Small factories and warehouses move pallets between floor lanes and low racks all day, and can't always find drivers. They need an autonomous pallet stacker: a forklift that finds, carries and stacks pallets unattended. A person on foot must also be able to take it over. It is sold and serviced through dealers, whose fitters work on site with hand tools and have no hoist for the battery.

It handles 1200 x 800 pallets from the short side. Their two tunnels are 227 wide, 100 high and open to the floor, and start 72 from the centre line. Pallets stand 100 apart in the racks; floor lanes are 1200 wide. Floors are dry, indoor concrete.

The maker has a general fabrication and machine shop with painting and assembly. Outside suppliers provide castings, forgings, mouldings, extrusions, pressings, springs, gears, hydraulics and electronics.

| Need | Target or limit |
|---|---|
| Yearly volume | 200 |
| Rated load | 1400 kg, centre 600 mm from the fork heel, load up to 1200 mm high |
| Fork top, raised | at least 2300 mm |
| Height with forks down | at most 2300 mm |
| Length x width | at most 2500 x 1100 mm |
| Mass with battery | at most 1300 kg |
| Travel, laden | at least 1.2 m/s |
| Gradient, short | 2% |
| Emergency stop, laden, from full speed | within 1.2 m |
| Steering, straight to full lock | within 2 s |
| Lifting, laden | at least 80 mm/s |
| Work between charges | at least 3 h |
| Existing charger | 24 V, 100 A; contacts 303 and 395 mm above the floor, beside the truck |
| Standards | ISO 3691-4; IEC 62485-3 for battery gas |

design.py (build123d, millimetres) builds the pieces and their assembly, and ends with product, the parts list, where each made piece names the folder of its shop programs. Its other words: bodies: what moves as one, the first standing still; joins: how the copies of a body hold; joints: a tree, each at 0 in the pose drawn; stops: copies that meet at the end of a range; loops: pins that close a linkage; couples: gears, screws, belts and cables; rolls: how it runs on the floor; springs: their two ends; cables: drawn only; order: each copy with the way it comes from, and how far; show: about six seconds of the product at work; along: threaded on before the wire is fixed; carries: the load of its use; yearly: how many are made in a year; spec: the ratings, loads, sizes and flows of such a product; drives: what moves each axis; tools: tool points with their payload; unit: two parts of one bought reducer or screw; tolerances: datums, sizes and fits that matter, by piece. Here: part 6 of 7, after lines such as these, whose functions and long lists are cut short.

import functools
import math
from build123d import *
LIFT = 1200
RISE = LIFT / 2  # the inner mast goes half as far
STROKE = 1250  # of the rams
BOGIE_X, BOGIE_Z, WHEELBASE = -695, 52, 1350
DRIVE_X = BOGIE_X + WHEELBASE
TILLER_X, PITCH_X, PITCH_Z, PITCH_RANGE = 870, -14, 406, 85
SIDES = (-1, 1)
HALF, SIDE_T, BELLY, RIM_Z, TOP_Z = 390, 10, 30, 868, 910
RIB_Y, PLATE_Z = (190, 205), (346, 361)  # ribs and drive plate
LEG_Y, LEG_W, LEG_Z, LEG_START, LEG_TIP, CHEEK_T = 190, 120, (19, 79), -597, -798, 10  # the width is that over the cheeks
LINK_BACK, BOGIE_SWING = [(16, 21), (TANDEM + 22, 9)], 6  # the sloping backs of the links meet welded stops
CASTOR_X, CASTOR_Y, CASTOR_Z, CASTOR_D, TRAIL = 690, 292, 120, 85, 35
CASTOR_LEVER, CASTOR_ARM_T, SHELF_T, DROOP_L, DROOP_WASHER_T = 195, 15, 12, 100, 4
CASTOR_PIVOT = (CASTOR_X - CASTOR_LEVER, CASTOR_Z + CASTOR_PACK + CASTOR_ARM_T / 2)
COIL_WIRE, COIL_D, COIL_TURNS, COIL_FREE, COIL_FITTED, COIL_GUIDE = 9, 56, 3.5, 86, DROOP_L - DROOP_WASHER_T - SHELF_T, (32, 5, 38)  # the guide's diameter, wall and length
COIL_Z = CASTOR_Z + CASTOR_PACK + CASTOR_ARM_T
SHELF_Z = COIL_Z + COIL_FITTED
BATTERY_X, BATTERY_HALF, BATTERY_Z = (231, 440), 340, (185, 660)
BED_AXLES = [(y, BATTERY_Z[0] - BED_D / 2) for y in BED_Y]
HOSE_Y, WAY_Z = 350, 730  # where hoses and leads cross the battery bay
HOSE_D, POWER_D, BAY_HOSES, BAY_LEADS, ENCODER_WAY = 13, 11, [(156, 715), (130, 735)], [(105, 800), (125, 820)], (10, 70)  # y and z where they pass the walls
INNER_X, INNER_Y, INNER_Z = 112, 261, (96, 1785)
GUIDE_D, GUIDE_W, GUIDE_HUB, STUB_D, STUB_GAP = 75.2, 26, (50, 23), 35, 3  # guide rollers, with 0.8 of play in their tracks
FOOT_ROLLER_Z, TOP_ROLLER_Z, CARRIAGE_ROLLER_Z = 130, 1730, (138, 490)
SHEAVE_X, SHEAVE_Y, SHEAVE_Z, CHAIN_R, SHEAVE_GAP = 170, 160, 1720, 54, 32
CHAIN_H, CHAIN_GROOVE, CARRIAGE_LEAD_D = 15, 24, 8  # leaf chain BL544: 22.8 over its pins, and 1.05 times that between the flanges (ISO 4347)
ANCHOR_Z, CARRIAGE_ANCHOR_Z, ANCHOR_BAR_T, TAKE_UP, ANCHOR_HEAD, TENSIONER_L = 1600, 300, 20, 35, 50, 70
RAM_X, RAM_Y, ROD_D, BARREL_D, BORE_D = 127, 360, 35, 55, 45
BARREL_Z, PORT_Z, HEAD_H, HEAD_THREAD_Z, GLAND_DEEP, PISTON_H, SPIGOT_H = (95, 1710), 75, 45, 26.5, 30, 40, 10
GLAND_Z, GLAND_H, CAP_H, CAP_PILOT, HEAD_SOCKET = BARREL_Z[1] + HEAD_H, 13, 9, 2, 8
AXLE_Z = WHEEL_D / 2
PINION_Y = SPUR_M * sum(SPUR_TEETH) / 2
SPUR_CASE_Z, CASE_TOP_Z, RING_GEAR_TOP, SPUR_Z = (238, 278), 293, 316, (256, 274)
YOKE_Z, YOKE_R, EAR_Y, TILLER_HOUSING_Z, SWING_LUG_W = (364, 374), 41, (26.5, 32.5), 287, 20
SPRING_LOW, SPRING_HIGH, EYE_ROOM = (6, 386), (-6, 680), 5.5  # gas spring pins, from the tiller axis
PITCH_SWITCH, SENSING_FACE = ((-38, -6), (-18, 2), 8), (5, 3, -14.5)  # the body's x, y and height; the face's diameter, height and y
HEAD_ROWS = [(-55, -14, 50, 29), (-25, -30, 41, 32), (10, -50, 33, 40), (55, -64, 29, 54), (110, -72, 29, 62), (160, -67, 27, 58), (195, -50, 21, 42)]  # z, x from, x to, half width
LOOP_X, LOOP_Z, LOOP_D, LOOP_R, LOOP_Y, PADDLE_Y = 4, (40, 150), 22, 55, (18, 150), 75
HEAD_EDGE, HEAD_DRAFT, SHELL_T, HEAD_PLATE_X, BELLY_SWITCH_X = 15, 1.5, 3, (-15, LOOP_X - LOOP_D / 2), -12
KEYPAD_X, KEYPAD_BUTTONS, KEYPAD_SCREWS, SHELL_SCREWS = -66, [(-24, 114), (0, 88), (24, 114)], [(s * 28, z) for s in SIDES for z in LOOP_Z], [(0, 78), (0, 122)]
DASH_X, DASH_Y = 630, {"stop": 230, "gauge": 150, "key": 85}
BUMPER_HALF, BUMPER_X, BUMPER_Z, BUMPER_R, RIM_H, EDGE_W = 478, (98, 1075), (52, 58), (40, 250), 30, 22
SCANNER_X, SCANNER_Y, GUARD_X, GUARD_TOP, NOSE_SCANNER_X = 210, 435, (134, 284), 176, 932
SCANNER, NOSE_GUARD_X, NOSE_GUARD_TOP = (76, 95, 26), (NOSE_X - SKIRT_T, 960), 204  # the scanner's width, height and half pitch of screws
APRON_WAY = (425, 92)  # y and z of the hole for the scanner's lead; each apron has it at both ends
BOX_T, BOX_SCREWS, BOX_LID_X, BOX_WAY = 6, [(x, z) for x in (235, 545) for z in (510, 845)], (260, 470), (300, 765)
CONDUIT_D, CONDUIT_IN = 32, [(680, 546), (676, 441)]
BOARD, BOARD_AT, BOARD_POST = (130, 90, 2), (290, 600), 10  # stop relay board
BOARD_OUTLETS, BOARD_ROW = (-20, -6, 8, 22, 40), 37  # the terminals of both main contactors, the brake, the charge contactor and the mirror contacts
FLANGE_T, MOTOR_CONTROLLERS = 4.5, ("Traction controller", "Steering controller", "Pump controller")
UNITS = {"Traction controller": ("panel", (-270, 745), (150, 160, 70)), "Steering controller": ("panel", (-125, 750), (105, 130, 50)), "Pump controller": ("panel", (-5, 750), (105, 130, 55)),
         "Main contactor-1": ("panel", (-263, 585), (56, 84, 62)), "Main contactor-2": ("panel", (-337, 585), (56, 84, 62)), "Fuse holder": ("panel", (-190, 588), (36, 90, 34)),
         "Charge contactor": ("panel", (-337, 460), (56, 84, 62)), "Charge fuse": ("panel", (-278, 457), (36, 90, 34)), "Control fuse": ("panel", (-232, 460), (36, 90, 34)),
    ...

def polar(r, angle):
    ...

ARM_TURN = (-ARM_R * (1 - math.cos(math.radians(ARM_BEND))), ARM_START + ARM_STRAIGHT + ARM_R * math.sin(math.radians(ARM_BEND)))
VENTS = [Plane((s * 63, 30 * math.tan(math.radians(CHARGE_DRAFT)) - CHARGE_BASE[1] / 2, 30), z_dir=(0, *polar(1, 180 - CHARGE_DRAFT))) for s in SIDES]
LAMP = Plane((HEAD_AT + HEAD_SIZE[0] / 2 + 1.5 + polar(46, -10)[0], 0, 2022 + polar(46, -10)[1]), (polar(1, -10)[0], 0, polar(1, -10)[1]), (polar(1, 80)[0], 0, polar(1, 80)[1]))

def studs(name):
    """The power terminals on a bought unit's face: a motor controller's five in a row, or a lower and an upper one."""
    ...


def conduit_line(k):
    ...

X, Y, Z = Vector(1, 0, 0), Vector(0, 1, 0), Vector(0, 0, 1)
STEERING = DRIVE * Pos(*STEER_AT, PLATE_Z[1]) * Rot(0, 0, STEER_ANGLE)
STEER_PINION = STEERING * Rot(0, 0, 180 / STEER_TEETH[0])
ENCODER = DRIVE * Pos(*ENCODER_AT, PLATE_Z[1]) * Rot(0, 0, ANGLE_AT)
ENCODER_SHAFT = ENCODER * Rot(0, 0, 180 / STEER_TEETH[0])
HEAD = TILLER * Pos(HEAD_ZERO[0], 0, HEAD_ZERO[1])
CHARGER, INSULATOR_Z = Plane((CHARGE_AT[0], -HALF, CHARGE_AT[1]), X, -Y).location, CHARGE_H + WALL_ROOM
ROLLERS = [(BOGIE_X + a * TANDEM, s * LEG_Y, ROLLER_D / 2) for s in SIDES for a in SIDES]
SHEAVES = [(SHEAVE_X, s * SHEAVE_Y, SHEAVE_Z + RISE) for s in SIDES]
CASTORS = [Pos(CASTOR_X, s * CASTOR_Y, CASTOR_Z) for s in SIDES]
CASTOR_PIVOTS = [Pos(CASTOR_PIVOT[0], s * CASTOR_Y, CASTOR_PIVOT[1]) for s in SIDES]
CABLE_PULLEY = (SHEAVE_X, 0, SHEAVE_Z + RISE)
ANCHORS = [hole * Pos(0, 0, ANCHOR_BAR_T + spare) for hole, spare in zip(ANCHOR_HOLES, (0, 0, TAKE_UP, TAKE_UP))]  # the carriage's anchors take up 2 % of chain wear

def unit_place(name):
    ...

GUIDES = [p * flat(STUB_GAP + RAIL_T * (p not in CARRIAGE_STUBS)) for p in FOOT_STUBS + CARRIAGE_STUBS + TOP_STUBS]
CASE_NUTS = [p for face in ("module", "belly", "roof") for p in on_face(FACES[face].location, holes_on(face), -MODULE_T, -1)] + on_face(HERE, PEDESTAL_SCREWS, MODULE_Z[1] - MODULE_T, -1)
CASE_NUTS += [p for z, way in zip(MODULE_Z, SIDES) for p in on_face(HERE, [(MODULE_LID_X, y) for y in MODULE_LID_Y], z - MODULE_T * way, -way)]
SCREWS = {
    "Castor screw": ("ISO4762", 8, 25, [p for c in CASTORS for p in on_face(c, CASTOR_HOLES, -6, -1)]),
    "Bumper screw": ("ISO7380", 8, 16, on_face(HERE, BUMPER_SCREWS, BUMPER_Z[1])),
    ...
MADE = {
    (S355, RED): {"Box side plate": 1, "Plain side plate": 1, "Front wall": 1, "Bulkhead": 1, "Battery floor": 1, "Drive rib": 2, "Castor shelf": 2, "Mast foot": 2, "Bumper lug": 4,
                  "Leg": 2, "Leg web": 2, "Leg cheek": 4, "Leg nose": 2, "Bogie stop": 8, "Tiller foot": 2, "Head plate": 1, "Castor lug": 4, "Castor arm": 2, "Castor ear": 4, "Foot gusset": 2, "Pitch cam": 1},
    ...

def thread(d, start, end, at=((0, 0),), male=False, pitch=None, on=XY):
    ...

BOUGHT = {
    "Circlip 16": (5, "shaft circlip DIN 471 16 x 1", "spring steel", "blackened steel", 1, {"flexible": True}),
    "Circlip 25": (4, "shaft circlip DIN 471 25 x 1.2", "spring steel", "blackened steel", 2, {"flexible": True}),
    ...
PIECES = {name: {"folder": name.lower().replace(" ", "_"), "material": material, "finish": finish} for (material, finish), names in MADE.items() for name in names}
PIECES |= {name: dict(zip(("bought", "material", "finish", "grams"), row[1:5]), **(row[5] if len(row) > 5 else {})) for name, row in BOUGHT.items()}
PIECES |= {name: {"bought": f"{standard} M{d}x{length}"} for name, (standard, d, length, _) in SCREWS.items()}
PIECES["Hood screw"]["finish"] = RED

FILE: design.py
PIECES["Ram head"]["threads"], PIECES["Ram gland"]["threads"] = thread(48, HEAD_H, HEAD_THREAD_Z, pitch=1.5), thread(48, -4, -16, male=True, pitch=1.5)
PIECES["Ram rod"]["threads"], PIECES["Ram piston"]["threads"] = thread(16, 0, 28), thread(16, 4, 24, male=True)
COUNT = {n: k for names in MADE.values() for n, k in names.items()} | {n: row[0] for n, row in BOUGHT.items()} | {n: len(row[3]) for n, row in SCREWS.items()}


def copies(name, *numbers):
    return [f"{name}-{k}" for k in numbers or range(1, COUNT[name] + 1)]


def every(*names):
    return [copy for name in names for copy in ([name] if name[-1].isdigit() and "-" in name[-3:] else copies(name))]


def joined(how, first, second):
    """Each copy of the longer list joined to its share of the shorter one."""
    a, b = (every(*([x] if isinstance(x, str) else x)) for x in (first, second))
    n = max(len(a), len(b))
    return [(a[k * len(a) // n], b[k * len(b) // n], how) for k in range(n)]


def joined_all(how, first, second):
    return [(a, b, how) for a in every(*first) for b in every(*second)]


def put(way, *names, travel=300, **more):
    return {"put": [c for n in names for c in ([n] if n[0] == "@" else every(n))], **({} if way is None else {"from": list(way), "travel": travel}), **more}


def halves(name):
    """The near and the far copies of a piece."""
    all_of = copies(name)
    return all_of[:len(all_of) // 2], all_of[len(all_of) // 2:]


def sideways(*names, way=Y, **more):
    """The near copies come from the near side, the far ones from the far side."""
    return [put(s * way, *[c for n in names for c in halves(n)[s > 0]], **more) for s in SIDES]


def along(name, places, travel, *numbers):
    """Copies come in along the z of their places."""
    ways = {}
    for k in numbers or range(1, COUNT[name] + 1):
        ways.setdefault(tuple(round(v, 4) + 0 for v in Plane(places[k - 1]).z_dir), []).append(f"{name}-{k}")
    return [put(way, *names, travel=travel) for way, names in ways.items()]


def drive_in(name, *numbers):
    return along(name, SCREWS[name][3], SCREWS[name][2] + 5, *numbers)


def clipped(way, d, *numbers):
    return [put(way, *copies(f"{name} {d}", *numbers), travel=20) for name in ("Pin shim", "Circlip")]


def guide_roller(k, way):
    return [put(way, f"Guide shim-{k}"), put(way, f"Guide roller-{k}", f"Guide roller inner-{k}"), put(way, f"Thrust pad-{k}")]


def group(name, *steps):
    return {"group": name, "steps": flatten(*steps)}


def flatten(*steps):
    return [one for step in steps for one in (flatten(*step) if isinstance(step, list) else [step])]


OUTER_RAILS, INNER_RAILS, SIDE_PLATES = ["Outer rail near", "Outer rail far"], ["Inner rail near", "Inner rail far"], ["Box side plate", "Plain side plate"]
NAMES = {1: "near", 2: "far"}
WAYS = {1: -Y, 2: Y}
ON_STUB, STUBS = ("Guide shim", "Guide roller inner", "Thrust pad"), copies("Top roller stub", 3, 4) + copies("Roller stub") + copies("Top roller stub", 1, 2)

BODIES = {
    "frame": every("Box side plate"),
    "inner mast": every(*INNER_RAILS, "Track rail", "Inner tie", "Mast crown", "Top cheek", "Top tie", "Sheave cheek", "Sheave pin", "Pin shim 25", "Sheave bearing inner", "Carriage stop", "Carriage stop screw",
                        "Ram rod", "Ram piston", "Ram stop tube", "Rod screw", "Rod washer", "Chain keeper", "Keeper nut") + copies("Top roller stub", 3, 4) + copies("Circlip 25", 1, 2, 3) + [c for n in ON_STUB for c in copies(n, 1, 2)],
    "carriage": every("Carriage plate", "Fork", "Fork bar", "Heel block", "Fork duct", "Fork tip", "Fork tip cheek", "Fork nose", "Carriage side", "Carriage gusset", "Carriage cheek", "Carriage top bar", "Carriage anchor bar",
                      "Backrest post", "Backrest bar", "Height flag", "Photo sensor", *copies("Sensor nut", 1, 2, 3, 4), "Pallet camera", "Camera screw", "Roller stub", "Cable tensioner-2", "Pallet", "Cartons")
    + [c for n in ON_STUB for c in copies(n, 3, 4, 5, 6)] + copies("Chain anchor", 3, 4) + copies("Anchor nut", 3, 4) + copies("Anchor lock nut", 3, 4, 5, 6),
    "cable pulley": every("Cable pulley"),
    "drive unit": every("Case top", "Ball ring inner", "Ring gear", "Steering dog", "Spur case", "Case dowel", "Bevel case", "Case gasket", "Case cover", "Oil plug", "Breather plug", "Neck dowel", "Taper cup", "Shaft seal",
                        "Pinion bearing outer", "Pinion shim", "Bearing spacer", "Top bearing outer", "Traction motor", "Brake", "Motor encoder", "Case cover screw", "Neck screw", "Case top screw", "Motor screw", "Brake screw",
                        "Encoder screw", "Inner ring screw") + copies("Ring dowel", 1, 2),
    "drive wheel": every("Drive wheel", "Drive tyre", "Wheel shaft", "Taper cone", "Cone spacer", "Crown shim", "Crown wheel", "Crown wheel screw", "Wheel screw", "Crown washer"),
    "pinion shaft": every("Bevel pinion", "Pinion bearing inner", "Pinion nut", "Top bearing inner", "Spur wheel", "Circlip 20", "Gear key-1"),
    "motor shaft": every("Traction rotor", "Motor pinion", "Brake disc", "Gear key-2", "Gear key-4", "Pinion washer-1", "Pinion screw-1"),
    "steering shaft": every("Steering shaft", "Steering pinion", "Gear key-3", "Pinion washer-2", "Pinion screw-2"),
    "encoder shaft": every("Encoder shaft", "Encoder pinion", "Pinion set screw"),
    "tiller yoke": every("Tiller stub", "Swing lug", "Tiller stop bar", "Angle magnet", "Spring lug", "Tiller ear", "Pitch pin", "Yoke spring pin", "Tiller wave washer", "Circlip 25-4", "Circlip 16-5", "Circlip 8-1",
                         "Pin shim 16-5", "Pin shim 8-1", "Pitch switch", "Pitch switch screw"),
    "tiller": every("Tiller arm", "Tiller foot", "Pitch cam", "Arm spring pin", "Tiller head", "Tiller keypad", "Tiller loop", "Tiller grip", "Travel paddle", "Belly switch", "Keypad button", "Head plate", "Tiller shell screw",
                    "Keypad screw", "Keypad nut", "Keypad limiter", "Arm spring sleeve", "Pin shim 8-2", "Circlip 8-2"),
    "gas spring tube": every("Gas spring tube"), "gas spring rod": every("Gas spring rod"),
}
for k, side in NAMES.items():
    BODIES[f"{side} bogie"] = [c for n in ("Bogie link", "Roller axle", "Roller bearing inner", "Roller shim") for c in halves(n)[k - 1]] + copies("Bogie bush", 2 * k - 1, 2 * k)
    BODIES[f"{side} castor arm"] = ([c for n in ("Castor arm", "Castor ear", "Droop screw", "Droop washer", "Castor shim", "Castor plate", "Castor screw") for c in halves(n)[k - 1]]
                                    + copies("Spring guide", k) + copies("Bogie bush", 2 * k + 3, 2 * k + 4))
    BODIES |= {f"{side} sheave": every(f"Sheave-{k}", f"Sheave bearing outer-{k}"), f"{side} castor": every(f"Castor fork-{k}"), f"{side} castor wheel": every(f"Castor wheel-{k}")}
for k in range(1, 5):
    BODIES[f"load roller {k}"] = every(f"Roller core-{k}", f"Roller tyre-{k}") + copies("Roller bearing outer", 2 * k - 1, 2 * k)
    BODIES[f"bed roller {k}"] = copies("Bed roller", k)
BODIES |= {f"guide roller {k}": copies("Guide roller", k) for k in range(1, 9)}

# Welds are MAG fillets; thin sheet is TIG welded, and the fork ducts are brazed on by torch.
JOINS = flatten(
    joined_all("weld", SIDE_PLATES + ["Leg", "Leg web"], ["Front wall", "Bulkhead"]), joined("weld", "Leg web", "Leg"), joined_all("weld", ["Battery floor"], ["Front wall", "Bulkhead"]), joined("weld", "Nose skirt", SIDE_PLATES),
    joined_all("weld", ["Drive rib"], ["Bulkhead", "Nose skirt"]), joined("weld", "Castor shelf", "Drive rib"), joined("weld", "Castor shelf", SIDE_PLATES), joined("weld", "Mast foot", "Leg"),
    joined("weld", "Mast foot", "Front wall"), joined("weld", copies("Bumper lug", 1, 2), SIDE_PLATES), joined("weld", copies("Bumper lug", 3, 4), "Nose skirt"), joined("weld", "Leg cheek", "Leg"),
    joined("weld", "Leg cheek", "Leg nose"), joined("weld", "Bogie stop", "Leg cheek"), joined("weld", "Mast foot", SIDE_PLATES), joined("weld", "Battery floor", "Plain side plate"),
    joined("weld", "Castor shelf", "Nose skirt"), joined("weld", "Castor lug", "Bulkhead"), joined("weld", "Castor ear", "Castor arm"), joined("weld", "Spring guide", ["Castor arm", "Castor shelf"]),
    joined("weld", "Foot gusset", "Mast foot"), joined("weld", "Foot gusset", "Front wall"), joined("weld", "Pitch cam", "Tiller foot-1"),

    joined("weld", ["Steering stop", "Swing stop", "Gear guard"], "Drive plate"), joined("weld", "Swing lug", "Tiller stub"), joined("weld", "Tiller stop bar", "Tiller ear"),
    joined_all("weld", OUTER_RAILS, ["Lower tie", "Upper tie", "Guard bar"]), joined("weld", "Anchor bar", "Upper tie-2"), joined("weld", "Ram saddle", OUTER_RAILS), joined("weld", copies("Top roller stub", 1, 2), "Roller bracket"),
    joined_all("weld", INNER_RAILS, ["Inner tie", "Mast crown"]), [joined("weld", n, INNER_RAILS) for n in ("Track rail", "Top cheek", copies("Top roller stub", 3, 4))], joined("weld", "Track rail", "Mast crown"),
    joined("weld", "Top cheek", "Top tie"), joined("weld", "Sheave cheek", "Top tie"), joined("weld", "Sheave cheek", "Mast crown"), joined("weld", "Ram barrel", "Ram base"), joined("weld", "Ram barrel", "Ram head"),
    [joined("weld", "Fork", n) for n in ("Fork bar", "Fork tip", "Heel block", "Carriage plate", "Carriage side", "Carriage gusset")], joined("weld", "Fork tip", "Fork tip cheek"), joined("weld", "Fork tip", "Fork nose"),
    joined("weld", "Heel block", "Fork bar"), joined("weld", "Heel block", "Carriage cheek"), joined("weld", copies("Fork bar", 1, 4), "Carriage side"), joined("weld", copies("Fork bar", 2, 3), "Carriage gusset"),
    joined_all("weld", ["Carriage plate"], ["Fork bar", "Heel block", "Carriage side", "Carriage gusset", "Carriage cheek", "Carriage top bar", "Carriage anchor bar"]), joined("weld", "Carriage cheek", "Carriage anchor bar"),
    joined("weld", "Carriage cheek", "Roller stub"), joined("weld", "Backrest post", "Carriage top bar"), joined_all("weld", ["Backrest post"], ["Backrest bar"]), joined("weld", "Height flag", "Backrest post-1"),
    joined("weld", ["Tiller ear", "Spring lug"], "Tiller stub"), joined("weld", ["Tiller foot", "Head plate"], "Tiller arm"), joined("weld", "Lid end", "Battery lid"), joined("weld", "Bumper rim", "Bumper plate"),
    joined("weld", "Scanner apron", "Bumper plate"), joined("weld", "Nose guard", "Hatch"), joined("weld", "Box lid", ["Box tab", "Box wing"]), joined("weld", "Button box", ["Module bracket near", "Module bracket far"]),
    joined("solder", "Fork duct", "Fork"), joined("solder", "Fork duct", copies("Fork bar", 2, 3)), joined("overmould", "Roller tyre", "Roller core"), joined("overmould", "Drive tyre", "Drive wheel"),
    [joined("press", a, b) for a, b in (
        ("Bogie bush", ["Bogie link", "Castor ear"]), ("Neck dowel", "Bevel case"), ("Ram stop tube", "Ram piston"), ("Roller bearing inner", "Roller axle"), ("Roller bearing outer", "Roller core"),
        ("Guide roller inner", STUBS), ("Thrust pad", STUBS), ("Bracket dowel", OUTER_RAILS), ("Ring dowel", ["Case top", "Drive plate"]), ("Rod bush", "Ram gland"),
        ("Sheave bearing outer", "Sheave"), ("Rod wiper", "Ram cap"), ("Steering dog", "Case top"), ("Case dowel", "Spur case"), ("Taper cup", "Bevel case"),
        ("Taper cone", "Wheel shaft"), ("Shaft seal", "Bevel case"), ("Pinion bearing inner", "Bevel pinion"), ("Pinion bearing outer", "Bevel case"), ("Top bearing inner", "Bevel pinion"),
        ("Top bearing outer", "Case top"), ("Spur wheel", "Bevel pinion"), ("Brake disc", "Traction rotor"), ("Tiller bush", "Tiller housing"), ("Keypad limiter", "Tiller keypad"),
        ("Tiller grip", "Tiller loop"), (["Module nut", "Case nut"], "Module case"), (["Box conduit", "Charging conduit"], "Side cover near"), ("Mast conduit", "Cable deck"))],
    joined("clamp", "Travel paddle", "Tiller loop"), joined("crimp", "Hood nut", "Hood"), joined("snap", "Belly switch", "Tiller keypad"), joined("snap", "Vent plug", "Charging housing"), joined("snap", "Roof grommet", "Module case"),
    [joined_all("press", halves("Bogie link")[k], halves("Roller axle")[k]) for k in (0, 1)],
    joined("snap", ["Circlip 16", "Circlip 25", "Circlip 20", "Circlip 8"], ["Bogie pin", "Pitch pin", "Sheave pin", "Tiller stub", "Bevel pinion", "Yoke spring pin", "Arm spring pin"]),
    joined("snap", ["Hose grommet", "Wall grommet"], "Front wall"), joined("snap", "Bay grommet", "Bulkhead"), joined("snap", "Apron grommet", "Scanner apron"), joined("glue", "Angle magnet", "Tiller stub"),
    joined("tie", "Conduit tie", "Mast conduit"), joined("glue", "Lid mat", "Battery lid"), joined("glue", "Safety edge", "Bumper rim"), joined("rests", "Pallet", "Fork"), joined("rests", "Cartons", "Pallet"),
)


def hinge(name, on, moves, at, axis, **more):
    return {"name": name, "type": "hinge", "on": on, "moves": moves, "at": list(at), "axis": list(axis), **more}


TRAVEL = [-RISE, STROKE - RISE]
CARRIAGE_TRAVEL = [end - z - s * GUIDE_D / 2 - RISE for end, z, s in zip(INNER_Z, CARRIAGE_ROLLER_Z, SIDES)]  # the rams end the lift before the carriage meets its own stops
GUIDE_EDGE = Vector(CASTOR_LEVER + COIL_GUIDE[0] / 2, COIL_Z + COIL_GUIDE[2] - CASTOR_PIVOT[1])
CASTOR_RISE = math.degrees(math.asin((SHELF_Z - COIL_GUIDE[2] - CASTOR_PIVOT[1]) / GUIDE_EDGE.length) - math.atan2(GUIDE_EDGE.Y, GUIDE_EDGE.X))  # until the spring guides meet
SPRING_WAY = Vector(SPRING_HIGH[0] - SPRING_LOW[0], 0, SPRING_HIGH[1] - SPRING_LOW[1]).normalized()
JOINTS = [
    {"name": "mast", "type": "slide", "on": "frame", "moves": "inner mast", "at": [RAM_X, 0, GLAND_Z], "axis": [0, 0, 1], "range": TRAVEL},
    {"name": "carriage", "type": "slide", "on": "inner mast", "moves": "carriage", "at": [INNER_X, 0, LIFT + CARRIAGE_ANCHOR_Z], "axis": [0, 0, 1], "range": CARRIAGE_TRAVEL},
    hinge("cable pulley", "inner mast", "cable pulley", CABLE_PULLEY, Y),
    hinge("steering", "frame", "drive unit", (DRIVE_X, 0, RING_GEAR_TOP), Z, range=[-90, 90]),
    hinge("traction", "drive unit", "drive wheel", (DRIVE_X, 0, AXLE_Z), Y),
    hinge("bevel pinion", "drive unit", "pinion shaft", (DRIVE_X, PINION_Y, SPUR_Z[0]), Z),
    hinge("traction rotor", "drive unit", "motor shaft", (DRIVE_X, 0, SPUR_Z[0]), Z),
    hinge("steering pinion", "frame", "steering shaft", STEERING.position, Z),
    hinge("encoder pinion", "frame", "encoder shaft", ENCODER.position, Z),
    hinge("tiller swing", "frame", "tiller yoke", (TILLER_X, 0, PLATE_Z[0]), Z, range=[-90, 90], holds_by=["Friction disc-1", "Tiller stub-1"]),
    hinge("tiller pitch", "tiller yoke", "tiller", (TILLER_X + PITCH_X, 0, PITCH_Z), Y, range=[0, PITCH_RANGE], holds_by="hand"),
    hinge("gas spring eye", "tiller", "gas spring tube", (TILLER_X + SPRING_HIGH[0], 0, SPRING_HIGH[1]), Y),
    {"name": "gas spring", "type": "slide", "on": "gas spring tube", "moves": "gas spring rod", "at": [TILLER_X + SPRING_LOW[0], 0, SPRING_LOW[1]], "axis": list(SPRING_WAY), "range": [0, 45]},
]
for (k, side), s in zip(NAMES.items(), SIDES):
    JOINTS += [hinge(f"{side} bogie", "frame", f"{side} bogie", (BOGIE_X, s * LEG_Y, BOGIE_Z), Y, range=[-BOGIE_SWING, BOGIE_SWING]), hinge(f"{side} sheave", "inner mast", f"{side} sheave", SHEAVES[k - 1], Y),
               hinge(f"{side} castor arm", "frame", f"{side} castor arm", CASTOR_PIVOTS[k - 1].position, -Y, range=[0, CASTOR_RISE]),
               hinge(f"{side} castor", f"{side} castor arm", f"{side} castor", CASTORS[k - 1].position, Z),
               hinge(f"{side} castor wheel", f"{side} castor", f"{side} castor wheel", (CASTOR_X + TRAIL, s * CASTOR_Y, CASTOR_D / 2), Y)]
JOINTS += [hinge(f"load roller {k}", f"{NAMES[(k + 1) // 2]} bogie", f"load roller {k}", at, Y) for k, at in enumerate(ROLLERS, 1)]
JOINTS += [hinge(f"bed roller {k}", "frame", f"bed roller {k}", (sum(BATTERY_X) / 2, *at), X) for k, at in enumerate(BED_AXLES, 1)]
JOINTS += [hinge(f"guide roller {k}", on, f"guide roller {k}", place.position, Y) for k, (place, on) in enumerate(zip(GUIDES, ["inner mast"] * 2 + ["carriage"] * 4 + ["frame"] * 2), 1)]

ORDER = flatten(
    # Chassis weldment
    [group(f"{side} leg", put(None, f"Leg-{k}"), put(-X, *halves("Leg cheek")[k - 1]), put(-X, f"Leg nose-{k}"), put(Z, *halves("Bogie stop")[k - 1]), put(WAYS[k], f"Mast foot-{k}"),
           put(Z, f"Foot gusset-{k}", f"Leg web-{k}")) for k, side in NAMES.items()],
    put(None, "Front wall"), put(-Z, "@near leg"), put(-Z, "@far leg"), put(X, "Bulkhead"), put(Z, "Battery floor", travel=900), put(X, "Drive rib", travel=500), put(X, "Castor lug"),
    sideways("Castor shelf"), put(-Z, *copies("Spring guide", 3, 4)),
    put(-Y, "Box side plate"), put(Y, "Plain side plate"), put(X, "Nose skirt"), put(-Y, *copies("Bumper lug", 1, 3)), put(Y, *copies("Bumper lug", 2, 4)),
    put(-X, "Hose grommet", "Wall grommet", travel=40), put(X, "Bay grommet", travel=40), [put(-Z, f"Bed axle-{k}", f"Bed roller-{k}") for k in range(1, 5)], drive_in("Bed screw"), put(-X, "Bed shoulder screw", travel=40),
    put(-X, "Travel switch", travel=100), put(None, "Sensor nut-5", path=[[45, 0, 0], [0, -25, 0], [0, 0, -200]]),
    # Load rollers, bogies and castors
    [group(f"load roller {k}", put(None, f"Roller core-{k}"), put(Y, f"Roller tyre-{k}"), put(-Y, f"Roller bearing inner-{2 * k - 1}", f"Roller bearing outer-{2 * k - 1}"),
           put(Y, f"Roller axle-{k}"), put(Y, f"Roller bearing inner-{2 * k}", f"Roller bearing outer-{2 * k}"), put(-Y, f"Roller shim-{2 * k - 1}"), put(Y, f"Roller shim-{2 * k}")) for k in range(1, 5)],
    [[group(f"{side} bogie", put(None, f"Bogie link-{2 * k - 1}"), put(Y, f"@load roller {2 * k - 1}"), put(Y, f"@load roller {2 * k}"), put(Y, f"Bogie link-{2 * k}"), put(-Y, f"Bogie bush-{2 * k - 1}"),
            put(Y, f"Bogie bush-{2 * k}")), put(-Z, f"@{side} bogie"), put(WAYS[k], f"Bogie pin-{k}"), clipped(-WAYS[k], 16, k),
      group(f"{side} castor arm", put(None, f"Castor arm-{k}"), put(-Y, f"Castor ear-{2 * k - 1}"), put(Y, f"Castor ear-{2 * k}"), put(Z, f"Spring guide-{k}"), put(-Y, f"Bogie bush-{2 * k + 3}"),
            put(Y, f"Bogie bush-{2 * k + 4}"), put(Z, f"Castor spring-{k}")),
      put(-Z, f"@{side} castor arm"), put(None, f"Bogie pin-{k + 2}", path=[list(-WAYS[k] * 175), [0, 0, -300]]), clipped(WAYS[k], 16, k + 2), put(Z, f"Droop washer-{k}"), put(Z, f"Droop screw-{k}"),
      [put(-Z, shim) for shim in reversed(halves("Castor shim")[k - 1])], put(-Z, f"Castor plate-{k}", f"Castor fork-{k}", f"Castor wheel-{k}")] for k, side in NAMES.items()], put(-Z, "Castor screw"),
    # Bumper
    group("hatch", put(None, "Hatch"), put(Z, "Nose guard"), put(X, "Safety scanner-3"), drive_in("Nose scanner screw")),
    group("bumper", put(None, "Bumper plate"), put(-Z, "Bumper rim"), put(Z, "Scanner apron"), put(X, "Apron grommet", travel=40), put(Z, "Safety edge"), put(Z, *copies("Safety scanner", 1, 2)), drive_in("Scanner screw")),
    put(Z, "@bumper", travel=950), drive_in("Bumper screw"), put(Z, "Scanner roof near", "Scanner roof far", travel=800), drive_in("Roof screw"),
    # Drive unit
    group("wheel", put(None, "Drive wheel"), put(Y, "Drive tyre")),
    group("bevel pinion", put(None, "Bevel pinion"), put(Z, "Pinion bearing inner", "Pinion bearing outer"), put(Z, "Pinion nut")),
    # The NJ 202 is separable: its outer ring, with the rollers, is pressed into the bare case top, and slides over the inner ring, whose rib is down
    group("case top", put(None, "Case top"), put(-Z, "Top bearing outer"), put(Z, "Steering dog", *copies("Ring dowel", 1, 2))),
    group("motor", put(None, "Traction motor", "Traction rotor"), put(Y, "Gear key-2", "Gear key-4"), put(-Z, "Motor pinion"), put(-Z, "Pinion washer-1"), drive_in("Pinion screw", 1)),
    group("drive unit", put(None, "Bevel case"), put(-Y, "Taper cup-1", "Taper cone-1"), put(-Y, "Shaft seal"),
          put(-Y, "Wheel shaft"), put(Y, "Cone spacer"), put(Y, "Taper cup-2", "Taper cone-2"), put(Y, "Crown shim"), put(Y, "Crown wheel"), put(Y, "Crown washer"), drive_in("Crown wheel screw"),
          put(Z, "Pinion shim-1"), put(Z, "@bevel pinion"), put(Z, "Pinion shim-2"), put(Z, "Bearing spacer"),
          put(Y, "Case gasket"), put(Y, "Case cover"), drive_in("Case cover screw"), put(Y, "Oil plug", "Breather plug"), put(Z, "Neck dowel"), put(Z, "Spur case"), drive_in("Neck screw"), put(Z, "Case dowel"),
          put(Y, "Gear key-1", travel=12), put(Z, "Spur wheel"), put(Z, "Circlip 20", travel=20), put(Z, "Top bearing inner"),
          put(Z, "@case top"), drive_in("Case top screw"), put(-Y, "@wheel"), drive_in("Wheel screw"), put(Z, "Ring gear"),
          put(Z, "Ball ring inner", "Ball ring outer"), drive_in("Inner ring screw"), put(Z, "@motor"), drive_in("Motor screw"), put(Z, "Brake", "Brake disc"), drive_in("Brake screw"),
          put(Z, "Motor encoder"), drive_in("Encoder screw")),
    group("steering motor", put(None, "Steering motor", "Steering shaft"), put(Plane(STEER_PINION).x_dir, "Gear key-3")),
    group("tiller housing", put(None, "Tiller housing"), put(-Z, "Tiller bush-1"), put(Z, "Tiller bush-2")),
    group("drive module", put(None, "Drive plate"), put(-Z, "Steering stop", "Gear guard"), put(Z, "Swing stop"), put(-Z, "@tiller housing"), drive_in("Tiller housing screw"),
          put(-Z, "@drive unit"), put(Z, *copies("Ring dowel", 3, 4)), drive_in("Outer ring screw"), put(Z, "@steering motor"), drive_in("Steering motor screw"), put(-Z, "Steering pinion"),
          put(-Z, "Pinion washer-2"), drive_in("Pinion screw", 2), put(Z, "Centre switch"), put(Z, "Switch nut-1", travel=30), put(Z, "Steering encoder", "Encoder shaft"), drive_in("Steering encoder screw"),
          put(-Z, "Encoder pinion"), put(Plane(ENCODER_SHAFT).x_dir, "Pinion set screw", travel=20)),
    put(Z, "@drive module", travel=950), drive_in("Drive plate screw"),
    # Rams, masts and carriage
    [[group(f"{side} rod", put(None, f"Ram rod-{k}"), put(-Z, f"Ram piston-{k}"), put(Z, f"Ram stop tube-{k}", travel=1700)),
      group(f"{side} gland", put(None, f"Ram gland-{k}"), put(Z, f"Rod bush-{k}"), put(Z, f"Rod seal-{k}"), put(Z, f"Ram cap-{k}"), drive_in("Ram cap screw", *range(4 * k - 3, 4 * k + 1)), put(Z, f"Rod wiper-{k}"),
             put(-Z, f"Back-up ring-{k}"), put(-Z, f"Gland O-ring-{k}")),
      group(f"{side} ram", put(None, f"Ram barrel-{k}"), put(-Z, f"Ram base-{k}"), put(Z, f"Ram head-{k}"), put(Z, f"@{side} rod", travel=1150), put(Z, f"@{side} gland", travel=700),
             put(-X, f"Bleed valve-{k}")),
      group(f"{side} top roller", put(None, f"Roller bracket-{k}"), put(-WAYS[k], f"Top roller stub-{k}"), guide_roller(k + 6, -WAYS[k])),
      group(f"{side} anchor", put(None, f"Chain anchor-{k + 2}"), put(-Z, f"Anchor lock nut-{k + 4}")),
      group(f"{side} sheave", put(None, f"Sheave-{k}"), put(Y, f"Sheave bearing inner-{k}", f"Sheave bearing outer-{k}"))] for k, side in NAMES.items()],
    group("inner mast", put(None, "Inner tie-1"), put(-X, *INNER_RAILS), put(X, "Inner tie-2"), sideways("Track rail"), put(-Y, "Top roller stub-3"), put(Y, "Top roller stub-4"),
          put(Z, "Mast crown"), put(X, "Top cheek"), put(X, "Sheave cheek"), put(X, "Top tie"), [guide_roller(k, WAYS[k]) for k in NAMES], put(-Z, "@near sheave"), put(-Z, "@far sheave"), put(-Z, "Cable pulley"),
          put(Y, "Sheave pin-1", travel=70), put(-Y, *copies("Sheave pin", 2, 3), travel=70), clipped(-Y, 25, 1), clipped(Y, 25, 2, 3),
          put(Y, "Chain keeper", travel=600), sideways("Keeper nut", travel=30)),
    [group(f"{side} fork", put(None, f"Fork-{k}"), put(-Z, *halves("Fork bar")[k - 1]), put(-X, f"Fork tip-{k}"), put(-Z, *halves("Fork tip cheek")[k - 1]), put(-Z, f"Fork nose-{k}")) for k, side in NAMES.items()],
    group("carriage", put(None, "Carriage plate"), put(-Z, "@near fork"), put(-Z, "@far fork"), put(X, "Heel block"), put(X, "Carriage gusset"), put(X, "Carriage cheek"), put(X, "Carriage anchor bar"), put(Z, "Carriage top bar"),
          sideways("Carriage side"), sideways("Roller stub"), put(Z, "Backrest post"), put(-X, "Backrest bar"), put(-Y, "Height flag"), put(-Z, "Fork duct"),
          [guide_roller(2 * k + n, WAYS[k]) for k in NAMES for n in (1, 2)], put(-X, "Photo sensor"), put(X, *copies("Sensor nut", 1, 2, 3, 4), travel=40), put(X, "Pallet camera"), drive_in("Camera screw"),
          put(-Z, "Cable tensioner-2"), [put(Z, f"@{side} anchor") for side in NAMES.values()], [put(-Z, *copies(name, 3, 4)) for name in ("Anchor nut", "Anchor lock nut")]),
    group("mast", put(None, "Lower tie-1"), put(-X, *OUTER_RAILS), put(X, "Lower tie-2", "Upper tie", "Guard bar"), put(X, "Anchor bar"), sideways("Ram saddle"), put(Z, *copies("Chain anchor", 1, 2)),
          [put(-Z, *copies(name, 1, 2)) for name in ("Anchor nut", "Anchor lock nut")], put(Z, "@inner mast", travel=1100), put(-Y, "@near top roller"), put(Y, "@far top roller"),
          sideways("Bracket dowel"), drive_in("Roller bracket screw"), put(-Y, "@near ram"), put(Y, "@far ram"), sideways("Ram strap"), drive_in("Strap screw"), put(Z, "Rod washer"), drive_in("Rod screw"), put(X, "Port elbow")),
    put(-X, "Height encoder"), drive_in("Height encoder screw"), put(Z, "@mast", travel=950), put(None, "Mast screw", path=[[100, 0, 0], [0, 0, 800]]), put(-Z, "Ram foot washer"), drive_in("Ram foot screw"),
    put(None, "@carriage", path=[[0, 0, -1075], [-1200, 0, 0]]), put(-Z, "Carriage stop", travel=100), drive_in("Carriage stop screw"), put(None, "Mast guard", path=[[3, 0, 0], [0, 700, 0]]), drive_in("Guard screw"), put(-Z, "Cable tensioner-1"),
    # Power unit, controllers and battery
    put(Z, "Pump manifold", "Pump tank", "Pump motor", travel=600), drive_in("Pump screw"),
    group("controllers", put(None, "Controller plate"), put(X, *[n for n, u in UNITS.items() if u[0] == "panel"]), drive_in("Controller screw")),
    put(Z, "@controllers", travel=600), put(None, "Plate screw", path=[[120, 0, 0], [0, 0, 500]]), put(Y, "Battery", travel=850), drive_in("Battery screw"),
    put(None, "Battery stop screw", path=[[0, 0, 300], [150, 0, 0]]), put(Y, "Battery door"), drive_in("Door screw"),
    # Covers and tiller
    group("hood", put(None, "Hood"), sideways("Hood nut")), put(X, "@hood", travel=400), drive_in("Hood screw"),
    group("dash", put(None, "Dash"), put(Z, "Stop collar-3"), put(Z, "Stop button-3", "Key switch", "Charge gauge"), put(-Z, "Gauge nut", *copies("Panel nut", 3, 6))), put(Z, "@dash"), drive_in("Dash screw"),
    put(None, "Cable deck", path=[[60, 0, 0], [0, 0, 200]]), drive_in("Deck screw"), put(Z, "Mast conduit"), group("lid", put(None, "Battery lid"), put(-X, "Lid end"), put(Z, "Lid mat")), put(Z, "@lid"), drive_in("Lid screw"),
    sideways("Cover spacer"), put(-Y, "Side cover near"), put(Y, "Side cover far"), sideways("Cover washer"), drive_in("Cover screw"),
    [group(f"{side} loop", put(None, f"Tiller loop-{k}"), put(-WAYS[k], f"Tiller grip-{k}"), put(-WAYS[k], f"Travel paddle-{k}")) for k, side in NAMES.items()],
    group("keypad", put(None, "Tiller keypad"), put(-X, "Keypad button", "Keypad limiter"), put(X, "Keypad nut")),
    group("tiller", put(None, "Tiller arm"), sideways("Tiller foot"), put(-Z, "Pitch cam"), put(Z, "Head plate"), put(-SPRING_WAY, "Gas spring tube", "Gas spring rod"), sideways("Arm spring sleeve"), put(-Y, "Arm spring pin"), clipped(Y, 8, 2),
          put(X, "@near loop"), put(X, "@far loop"), put(-X, "@keypad"), drive_in("Keypad screw"), put(X, "Tiller head"), drive_in("Tiller shell screw"), put(Z, "Belly switch")),
    group("tiller yoke", put(None, "Tiller stub"), put(X, "Swing lug"), put(Z, "Spring lug"), put(Z, "Tiller ear"), put(-X, "Tiller stop bar"), put(-Z, "Friction disc", "Angle magnet"),
          put(-X, "Pitch switch"), drive_in("Pitch switch screw"), put(Z, "@tiller"), put(-Y, "Pitch pin", "Yoke spring pin"), clipped(Y, 16, 5), clipped(Y, 8, 1)),
    put(None, "@tiller yoke", path=[[0, 0, 66], [300, 0, 0]]), put(-Z, "Tiller wave washer", travel=400), put(-Z, "Circlip 25-4", travel=400), put(-Z, "Tiller angle sensor", travel=400),
    put(Y, "Sensor set screw", travel=20), put(None, "@hatch", path=[[0, 0, 7], [200, 0, 0]]), drive_in("Hatch screw"),
    # Side box and charging block
    group("box", put(None, "Box back"), put(-Y, "Bundle socket-1", "Board standoff", *[n for n, u in UNITS.items() if u[0] == "box"]), put(Y, "Socket nut-1"), drive_in("Box unit screw"), put(-Y, "Relay board"), drive_in("Board screw")),
    put(-Y, "@box"), drive_in("Box screw"), group("box lid", put(None, "Box lid"), put(-X, "Box tab"), put(X, "Box wing"), put(-X, "Height switch"), put(-X, "Switch nut-2", travel=40),
                                                    put(X, "Switch nut-3", travel=50)),
    put(-Y, "@box lid"), drive_in("Box lid screw"),
    group("charging block", put(None, "Charging housing"), put(-Y, "Charging insulator"), put(-Y, "Strip sleeve"), put(-Y, "Charging strip"), drive_in("Strip screw"), put(Y, "Strip lug"), put(Y, "Strip nut"),
          put(Plane(CHARGER * VENTS[0].location).z_dir, "Vent plug"), put(Y, "Charging spacer")),
    put(-Y, "@charging block"), put(-Y, "Block washer"), drive_in("Charging block screw"), put(None, "Box conduit", "Charging conduit", in_place="threaded"),
    # Mast module
    [group(f"{side} bracket", put(None, f"Module bracket {side}"), put(WAYS[k], f"Button box-{k}"), put(WAYS[k], f"Stop collar-{k}"), put(WAYS[k], f"Stop button-{k}", f"Reset button-{k}"),
           put(-WAYS[k], *copies("Panel nut", k, k + 3))) for k, side in NAMES.items()],
    group("sensor head", put(None, "Sensor head"), put(Z, "Lidar"), drive_in("Lidar screw"), put(-Z, "Pedestal near", "Pedestal far"), drive_in("Head screw"), put(X, "Lamp bracket"), drive_in("Lamp bracket screw"),
          put(LAMP.x_dir, "Spot lamp"), drive_in("Lamp screw")),
    group("module", put(None, "Module case"), put(X, "Module nut"), along("Case nut", CASE_NUTS, 20), put(-X, "Bundle socket-2"), put(X, "Socket nut-2"), put(-X, "Module vent"), put(X, "Vent nut"),
          put(Z, "Roof grommet"), put(-Y, "Buzzer"), put(Y, "Panel nut-7", travel=40), put(-Z, "Cable gland", "Radio"), put(Z, *copies("Panel nut", 8, 9, 10), travel=20),
          put(X, "Computer", "Network switch"), put(Z, "Navigation camera"), drive_in("Module unit screw"), put(X, "Module lid"), drive_in("Module lid screw"), put(-Z, "Lid knob", travel=15),
          put(Z, "@sensor head"), drive_in("Pedestal screw"),
          put(-X, "@near bracket"), put(-X, "@far bracket"), drive_in("Module screw")),
    put(X, "@module", travel=700), drive_in("Module bracket screw"), put(None, "Bundle tie", "Conduit tie", in_place="tied"),
    put(-X, "Pallet", travel=1250), put(Z, "Cartons", travel=1200),
)


def lead(d, finish, *path):
    """A cable along straight runs and bends, each (x, y, z) or (x, y, z, radius); a body's name in the path holds for the corners after it."""
    body, corners_on, through = "frame", [], []
    for item in path:
        if isinstance(item, str):
            body = item
        else:
            corners_on.append((body, Vector(*[*item][:3]), [*item, 3.4 * d][3]))
    for k, (body, p, radius) in enumerate(corners_on):
        back, ahead = (p - corners_on[k - 1][1]) if k else None, (corners_on[k + 1][1] - p) if k + 1 < len(corners_on) else None
        if back is None or ahead is None:
            through.append([body, list(p), list((ahead if back is None else back).normalized())])
            continue
        reach = max(radius * math.tan(math.radians(back.get_angle(ahead)) / 2), d)
        for run, s, last in ((back, -1, k == 1), (ahead, 1, k + 2 == len(corners_on))):
            through.append([body, list(p + run.normalized() * s * min(reach, run.length * (0.97 if last else 0.49))), list(run.normalized())])
    return {"d": d, "finish": finish, "through": through}


def over_sheave(y, r):
    """Up the rear of a sheave, over it and down its front."""
    return [["inner mast", [SHEAVE_X + polar(r, a)[0], y, SHEAVE_Z + RISE + polar(r, a)[1]], [polar(1, a + 90)[0], 0, polar(1, a + 90)[1]]] for a in range(0, 181, 45)]


def from_socket(aside, z):
    """From the back of the side box's socket down beside the battery, to that height."""
    x = BOX_WAY[0] + aside
    return [(x, *SOCKET[1:]), (x, -355, BOX_WAY[1]), (x, -355, z)]


def scanner_way(s):
    """Out of the side plate's window and through the apron, below the scan plane."""
    y, z = APRON_WAY
    return [(BOX_WAY[0] + 9, s * y, z), (SCANNER_X + SCANNER[0] / 2, s * y, z)]


def head_lead(*path):
    """From the tiller cable's end behind the keypad."""
    return lead(4, WIRE, "tiller", *[tuple(HEAD.position + Vector(*p)) for p in path])


def through_conduit(k, dz):
    """From the conduit's first bend to just inside the hood."""
    return [(x, y, z + dz) for x, y, z in conduit_line(k)[1:3]] + [(CONDUIT_IN[k][0], -320, CONDUIT_IN[k][1] + dz)]


def stud(name, k):
    return (unit_place(name) * Pos(*studs(name)[k], UNITS[name][2][2])).position


def socket(name, aside):
    _, high, deep = UNITS[name][2]
    return (unit_place(name) * Pos(aside, 28 - high / 2, deep)).position


def out(terminal, x):
    """Straight out from a terminal of the controller plate, as far as that x."""
    return [terminal, (x, terminal.Y, terminal.Z)]


def into(terminal, x):
    return out(terminal, x)[::-1]


def link(d, finish, a, b, x, *between):
    return lead(d, finish, *out(a, x), *between, *into(b, x))


def branch(aside):
    """Out of the circuit breaker, to just inside the box's lid."""
    start = socket("Circuit breaker", aside)
    return [start, (start.X, -457, start.Z)]


def safety_way(aside):
    """Out of the safety terminal and up, clear of the drive unit as it steers."""
    start = socket("Safety terminal", aside)
    return [*out(start, 532), (532, start.Y, 660)]


def bumper_seam():
    """From the far end of the safety edge round the nose to its near end."""
    r, x, y, z = BUMPER_R[1] + 3, BUMPER_X[1] - BUMPER_R[1], BUMPER_HALF - BUMPER_R[1], BUMPER_Z[1]
    ends = [["frame", [BUMPER_X[0] + BUMPER_R[0], s * (y + r), z], [s, 0, 0]] for s in SIDES]
    return [ends[1], *[["frame", [x + polar(r, a)[0], s * y + polar(r, a)[1], z], [*polar(1, a - 90), 0]] for s, angles in ((1, (90, 45, 0)), (-1, (0, -45, -90))) for a in angles], ends[0]]


def mast_run(d, finish, y, before, after):
    """From the frame over a sheave to the carriage."""
    return {"d": d, "finish": finish, "through": lead(d, finish, *before)["through"] + over_sheave(y, CHAIN_R) + lead(d, finish, "carriage", *after)["through"]}


CHAINS = [{"d": CHAIN_H, "finish": "blackened steel", "through": [["frame", list(fixed.position + Z * ANCHOR_HEAD), [0, 0, 1]], *over_sheave(fixed.position.Y, CHAIN_R),
                                                                   ["carriage", list(moving.position + Z * ANCHOR_HEAD), [0, 0, -1]]]} for fixed, moving in zip(ANCHORS[:2], ANCHORS[2:])]
PLUS, MINUS, WIRE, ORANGE, YELLOW = "red rubber", "black rubber", "grey rubber", "orange rubber", "yellow rubber"
SOCKET = (BOX_WAY[0], 18 - HALF - BOX_T, BOX_WAY[1])
EDGE_LEAD, EDGE_END = (-HALF - 3.5, BUMPER_Z[1] + 3), (BUMPER_X[0] - EDGE_W, -425, 33)
TRACTION, STEER, LIFTER = MOTOR_CONTROLLERS
BATTERY_PLUS, SWITCHED_PLUS, BATTERY_MINUS = stud("Fuse holder", 1), stud("Main contactor-2", 1), stud(TRACTION, 1)
WIRE_AT, FRONT_RUN, REAR_RUN = (130, -UNITS["Height encoder"][1][0]), SHEAVE_X - CHAIN_R, SHEAVE_X + CHAIN_R

# Rails and what they feed:
# - 24 V, 200 A, on 35 mm2: battery, main fuse, two main contactors in series, traction and pump controllers. The charging strips feed the battery with 100 A on 25 mm2, through charge contactor and charge fuse.
# - Traction controller, 200 A peak: motor by three cores of 16 mm2, tiller head. Pump controller, 200 A: pump motor on 35 mm2, lowering valve, horn and gauge.
# - Steering controller, 60 A peak, behind its own 40 A fuse on 10 mm2: gearmotor by three cores of 6 mm2, its encoder and the tiller angle sensor.
# - 24 V, 15 A, on 2.5 mm2: control fuse and key relay, then the controllers' key inputs and the DC converter. The key switches the relay's coil; when it is off, nothing draws current.
# - 24 V, 12.5 A from the DC converter, on 2.5 mm2: the circuit breaker alone. Each channel limits its current and trips by itself, so that a crushed lead leaves the others up. Safety controller with its
#   switches and encoders 2 A; scanners 2 A; motion controller 1 A; relay board 4 A; and by the mast bundle: computer 5 A; switch, radio and navigation camera 2 A; lidar, lamp and buzzer 2 A; pallet
#   camera and fork sensors 1 A. Cores are 0.25 mm2 up to 2 A, and 0.75 mm2 above.
# - Safety inputs, two channels each: the height switch; the mast's stop buttons by the bundle; side scanners, bumper edge, height encoder and travel switch by the box's socket; dash stop button, nose
#   scanner, key position, tiller pitch switch, motor encoder, steering encoder and centre switch by the safety terminal and its trunk.
#   In manual mode the tiller must be in its drive zone; in automatic mode a lowered tiller stops the truck.
# - Speed, steering angle and height (ISO 3691-4): the safety controller picks the scanners' fields by speed and angle, and stops the truck above the speed that the angle allows. It allows 0.3 m/s at most
#   unless height encoder and travel switch both find the forks at travelling height. The centre switch checks the steering encoder each time the wheel passes straight ahead.
# - Stop circuit: the safety controller's two outputs hold the force-guided relays K1 and K2. K1 feeds the first main contactor; K1 and K2 in series feed the second one and the brake. Either relay alone
#   leaves all three drives and the lowering valve dead and the brake shut. The rest contacts of both relays and the mirror contacts of both contactors must be shut before a new start.
# - The height encoder reads the carriage itself, and the height switch checks it at the flag. If the pump controller lowers and the carriage stays, a chain is slack and the valve shuts.
CABLES = CHAINS + [
    # Hoses
    lead(HOSE_D, MINUS, (539, 156, 662), (539, *BAY_HOSES[0]), (400, *BAY_HOSES[0]), (270, HOSE_Y, 715), (175, HOSE_Y, 715), (175, RAM_Y, 400), (175, RAM_Y, PORT_Z + 34)),
    lead(HOSE_D, MINUS, (569, 156, 662), (569, *BAY_HOSES[1]), (410, *BAY_HOSES[1]), (275, 0, 712), (275, -HOSE_Y, 712), (175, -HOSE_Y, 712), (175, -RAM_Y, 400), (175, -RAM_Y, PORT_Z + 34)),
    # Battery, main fuse, contactors and controllers
    lead(POWER_D, PLUS, (385, 50, 694), (385, 50, 750), (385, *BAY_LEADS[0]), (620, *BAY_LEADS[0]), (620, BATTERY_PLUS.Y, BAY_LEADS[0][1]), *into(BATTERY_PLUS, 620)),
    lead(POWER_D, MINUS, (345, 50, 694), (345, 50, 770), (375, *BAY_LEADS[1]), (580, *BAY_LEADS[1]), (580, 40, 878), (580, BATTERY_MINUS.Y, 878), *into(BATTERY_MINUS, 580)),
    link(POWER_D, PLUS, stud("Fuse holder", 0), stud("Main contactor-1", 0), 572), link(POWER_D, PLUS, stud("Main contactor-1", 1), stud("Main contactor-2", 0), 572),
    link(POWER_D, PLUS, SWITCHED_PLUS, stud(TRACTION, 0), 585), link(POWER_D, PLUS, SWITCHED_PLUS, stud(LIFTER, 1), 600), link(POWER_D, MINUS, BATTERY_MINUS, stud(LIFTER, 0), 585, (585, -170, 745)),
    link(7, PLUS, stud(LIFTER, 1), stud("Steering fuse", 0), 549), link(7, PLUS, stud("Steering fuse", 1), stud(STEER, 4), 544), link(7, MINUS, stud(LIFTER, 0), stud(STEER, 3), 562),
    # Pump motor, traction motor through the steering axis, steering gearmotor with its encoder
    *[lead(POWER_D, finish, *out(stud(LIFTER, k), 590), (x, 115, 768), (x, 180, 768)) for k, x, finish in ((3, 545, MINUS), (4, 524, PLUS))],
    *[lead(8, ORANGE, *out(stud(TRACTION, 3 - k), DRIVE_X + 10 * k), (DRIVE_X + 10 * k, 0, BATTERY_MINUS.Z), "drive unit", (DRIVE_X + 10 * k, 0, 690), (572, 10 * k, 640), (572, 10 * k, 515)) for k in (-1, 0, 1)],
    *[lead(6, ORANGE, *out(stud(STEER, k), 556), (556, stud(STEER, k).Y, 680), *[(STEERING * Pos(43, 8 * k - 8, z)).position for z in (275, 215)]) for k in range(3)],
    lead(5, WIRE, *out(socket(STEER, 10), STEERING.position.X), STEERING.position + Z * 250),
    lead(5, WIRE, *out(socket(LIFTER, 7), 625), (625, 345, 690), (534, 345, 690), (534, 345, 649)),  # lowering valve
    lead(5, WIRE, (TILLER_X, -10, TILLER_HOUSING_Z), (TILLER_X, -10, 262), (842, -110, 262), (832, -125, 375), (720, -160, 480), *into(socket(STEER, -25), 610)),  # tiller angle sensor
    lead(5, MINUS, *out(socket(TRACTION, -5), 720), (775, 12, 470), "tiller yoke", (TILLER_X - 70, 13.5, 438), (TILLER_X - 22, 13.5, 432),
         "tiller", (TILLER_X + 12, 13.5, 438), (TILLER_X + 13, 13.5, 600), (TILLER_X + 8, 12, 700), (TILLER_X - 10, 6, 790), (TILLER_X + ARM_TURN[0], 0, ARM_TURN[1]),
         (HEAD.position.X - 26.5, 0, HEAD.position.Z + 68), (HEAD.position.X - 32, 0, HEAD.position.Z + 88), (HEAD.position.X + KEYPAD_X + 22, 0, HEAD.position.Z + 88)),  # tiller head
    *[head_lead((KEYPAD_X + 22, s * 5, 90), (-30, s * 5, 90), (-30, s * 24, 114), (KEYPAD_X + 22, s * 24, 114)) for s in SIDES],  # keypad buttons
    *[head_lead((KEYPAD_X + 22, s * 2, 94), (-24, s * 4, 94), (-24, s * 4, 169), (LOOP_X + 4, s * 4, 169), (LOOP_X, s * 6, 155.5), (LOOP_X, s * 45, 155.5), (LOOP_X + 5, s * PADDLE_Y, LOOP_Z[1]),
                (LOOP_X - LOOP_D / 2, s * PADDLE_Y, LOOP_Z[1])) for s in SIDES],  # paddles, through the handles

    head_lead((KEYPAD_X + 22, 0, 83), (-34, 0, 83), (-34, 0, 172), (BELLY_SWITCH_X, 0, 174), (BELLY_SWITCH_X, 0, HEAD_ROWS[-1][0] - 0.5)),  # belly switch
    link(4, WIRE, Vector(502, 35, 460), socket(LIFTER, 36), 545),  # horn
    lead(5, WIRE, (DASH_X, DASH_Y["gauge"], 865), (DASH_X, DASH_Y["gauge"], 800), *into(socket(LIFTER, 22), 600)),  # gauge: supply, minus and CAN
    # Charging
    lead(9, PLUS, (427, -442, 395), (460, -442, 395), (520, -425, 360), *through_conduit(1, 5), *into(stud("Charge contactor", 0), 590)),
    lead(9, MINUS, (427, -442, 303), (460, -442, 303), (525, -425, 350), *through_conduit(1, -5), (640, -300, 560), *into(BATTERY_MINUS, 610)),
    link(9, PLUS, stud("Charge contactor", 1), stud("Charge fuse", 0), 565), link(9, PLUS, stud("Charge fuse", 1), BATTERY_PLUS, 550),
    # Key circuit and the supply of the side box
    link(5, PLUS, BATTERY_PLUS, stud("Control fuse", 1), 530), link(5, PLUS, stud("Control fuse", 0), stud("Key relay", 0), 523),
    lead(5, WIRE, (DASH_X, DASH_Y["key"] - 5, 865), (DASH_X, DASH_Y["key"] - 5, 840), (635, -190, 840), *into(Vector(498, -190, 460), 635)),  # key to the relay's coil
    link(4, PLUS, stud("Key relay", 1), socket(TRACTION, 20), 558), link(5, WIRE, socket(TRACTION, 58), socket(STEER, -35), 560), link(5, WIRE, socket(STEER, 35), socket(LIFTER, -35), 545),  # key inputs and CAN
    lead(5, PLUS, *out(stud("Key relay", 1), 570), *through_conduit(0, -10)[::-1], (210, -438, 510), (210, -457, 560), (210, -457, 688), (210, -438, 688)),
    lead(5, MINUS, *out(BATTERY_MINUS, 630), *through_conduit(0, -5)[::-1], (222, -438, 515), (222, -457, 560), (222, -457, 688), (222, -438, 688)),
    lead(5, WIRE, (240, -438, 688), (240, -457, 688), *branch(-20)[::-1]),  # converter to the circuit breaker
    lead(4, WIRE, *branch(-12), (245, -457, 563), (245, -409, 563)),  # its channels: relay board,
    lead(4, WIRE, *branch(20), (372, -457, 640), (372, -415, 640), (395, -415, 640)),  # motion controller,
    lead(4, WIRE, *branch(4), (362, -457, 728), (362, -415, 728), (385, -415, 728)),  # safety controller,
    lead(7, WIRE, *branch(-4), (BOX_WAY[0] - 9, -457, BOX_WAY[1]), (BOX_WAY[0] - 9, -HALF - BOX_T - 16, BOX_WAY[1])),  # and five to the socket
    lead(5, WIRE, (450, -420, 724), (450, -420, 661)),  # CAN within the side box
    # Stop circuit
    lead(9, YELLOW, *safety_way(-45), (590, -230, 660), *through_conduit(0, 2)[::-1], (538, -438, 522), (538, -438, 675), (505, -438, 700), (505, -438, 724)),  # trunk to the safety controller, with the CAN pair
    lead(5, YELLOW, (385, -430, 740), (325, -430, 740), (325, -445, 700), (325, -445, 637), (325, -409, 637)),  # its outputs to the relay board, and the monitor line back
    *[lead(3, YELLOW, (BOARD_AT[0] + u, -409, BOARD_AT[1] - BOARD_ROW), (BOARD_AT[0] + u, -438, BOARD_AT[1] - BOARD_ROW), (BOARD_AT[0] + u, -438, 530), (350, -438, 530)) for u in BOARD_OUTLETS],
    lead(6, YELLOW, (350, -438, 530), *through_conduit(0, 9.5), (590, -230, 675), *safety_way(-36)[::-1]),  # relay board to the terminal: coils, brake and mirror contacts
    lead(6, YELLOW, *safety_way(-28), (515, -280, 660), (500, -280, 645), (500, -280, 613)), lead(5, YELLOW, (500, -291, 585), (500, -309, 585)), lead(4, WIRE, (500, -337, 557), (500, -337, 488)),  # on to the contactors
    lead(6, WIRE, *safety_way(-20), *into(socket(TRACTION, 40), 580)),  # CAN, encoder signals and the brake's return
    lead(6, YELLOW, *safety_way(-12), (600, -250, 660), (730, -250, 470), (832, -135, 375), (845, -130, 240), (845, -80, 100), (NOSE_SCANNER_X, -80, 100), (NOSE_SCANNER_X, -SCANNER[0] / 2, 100)),  # nose scanner
    lead(4, YELLOW, *safety_way(-5), (620, -150, 680), (730, -150, 600), (778, -20, 440), "tiller yoke", (TILLER_X - 75, -9, 378), (TILLER_X + PITCH_SWITCH[0][0], -9, 378)),  # pitch switch
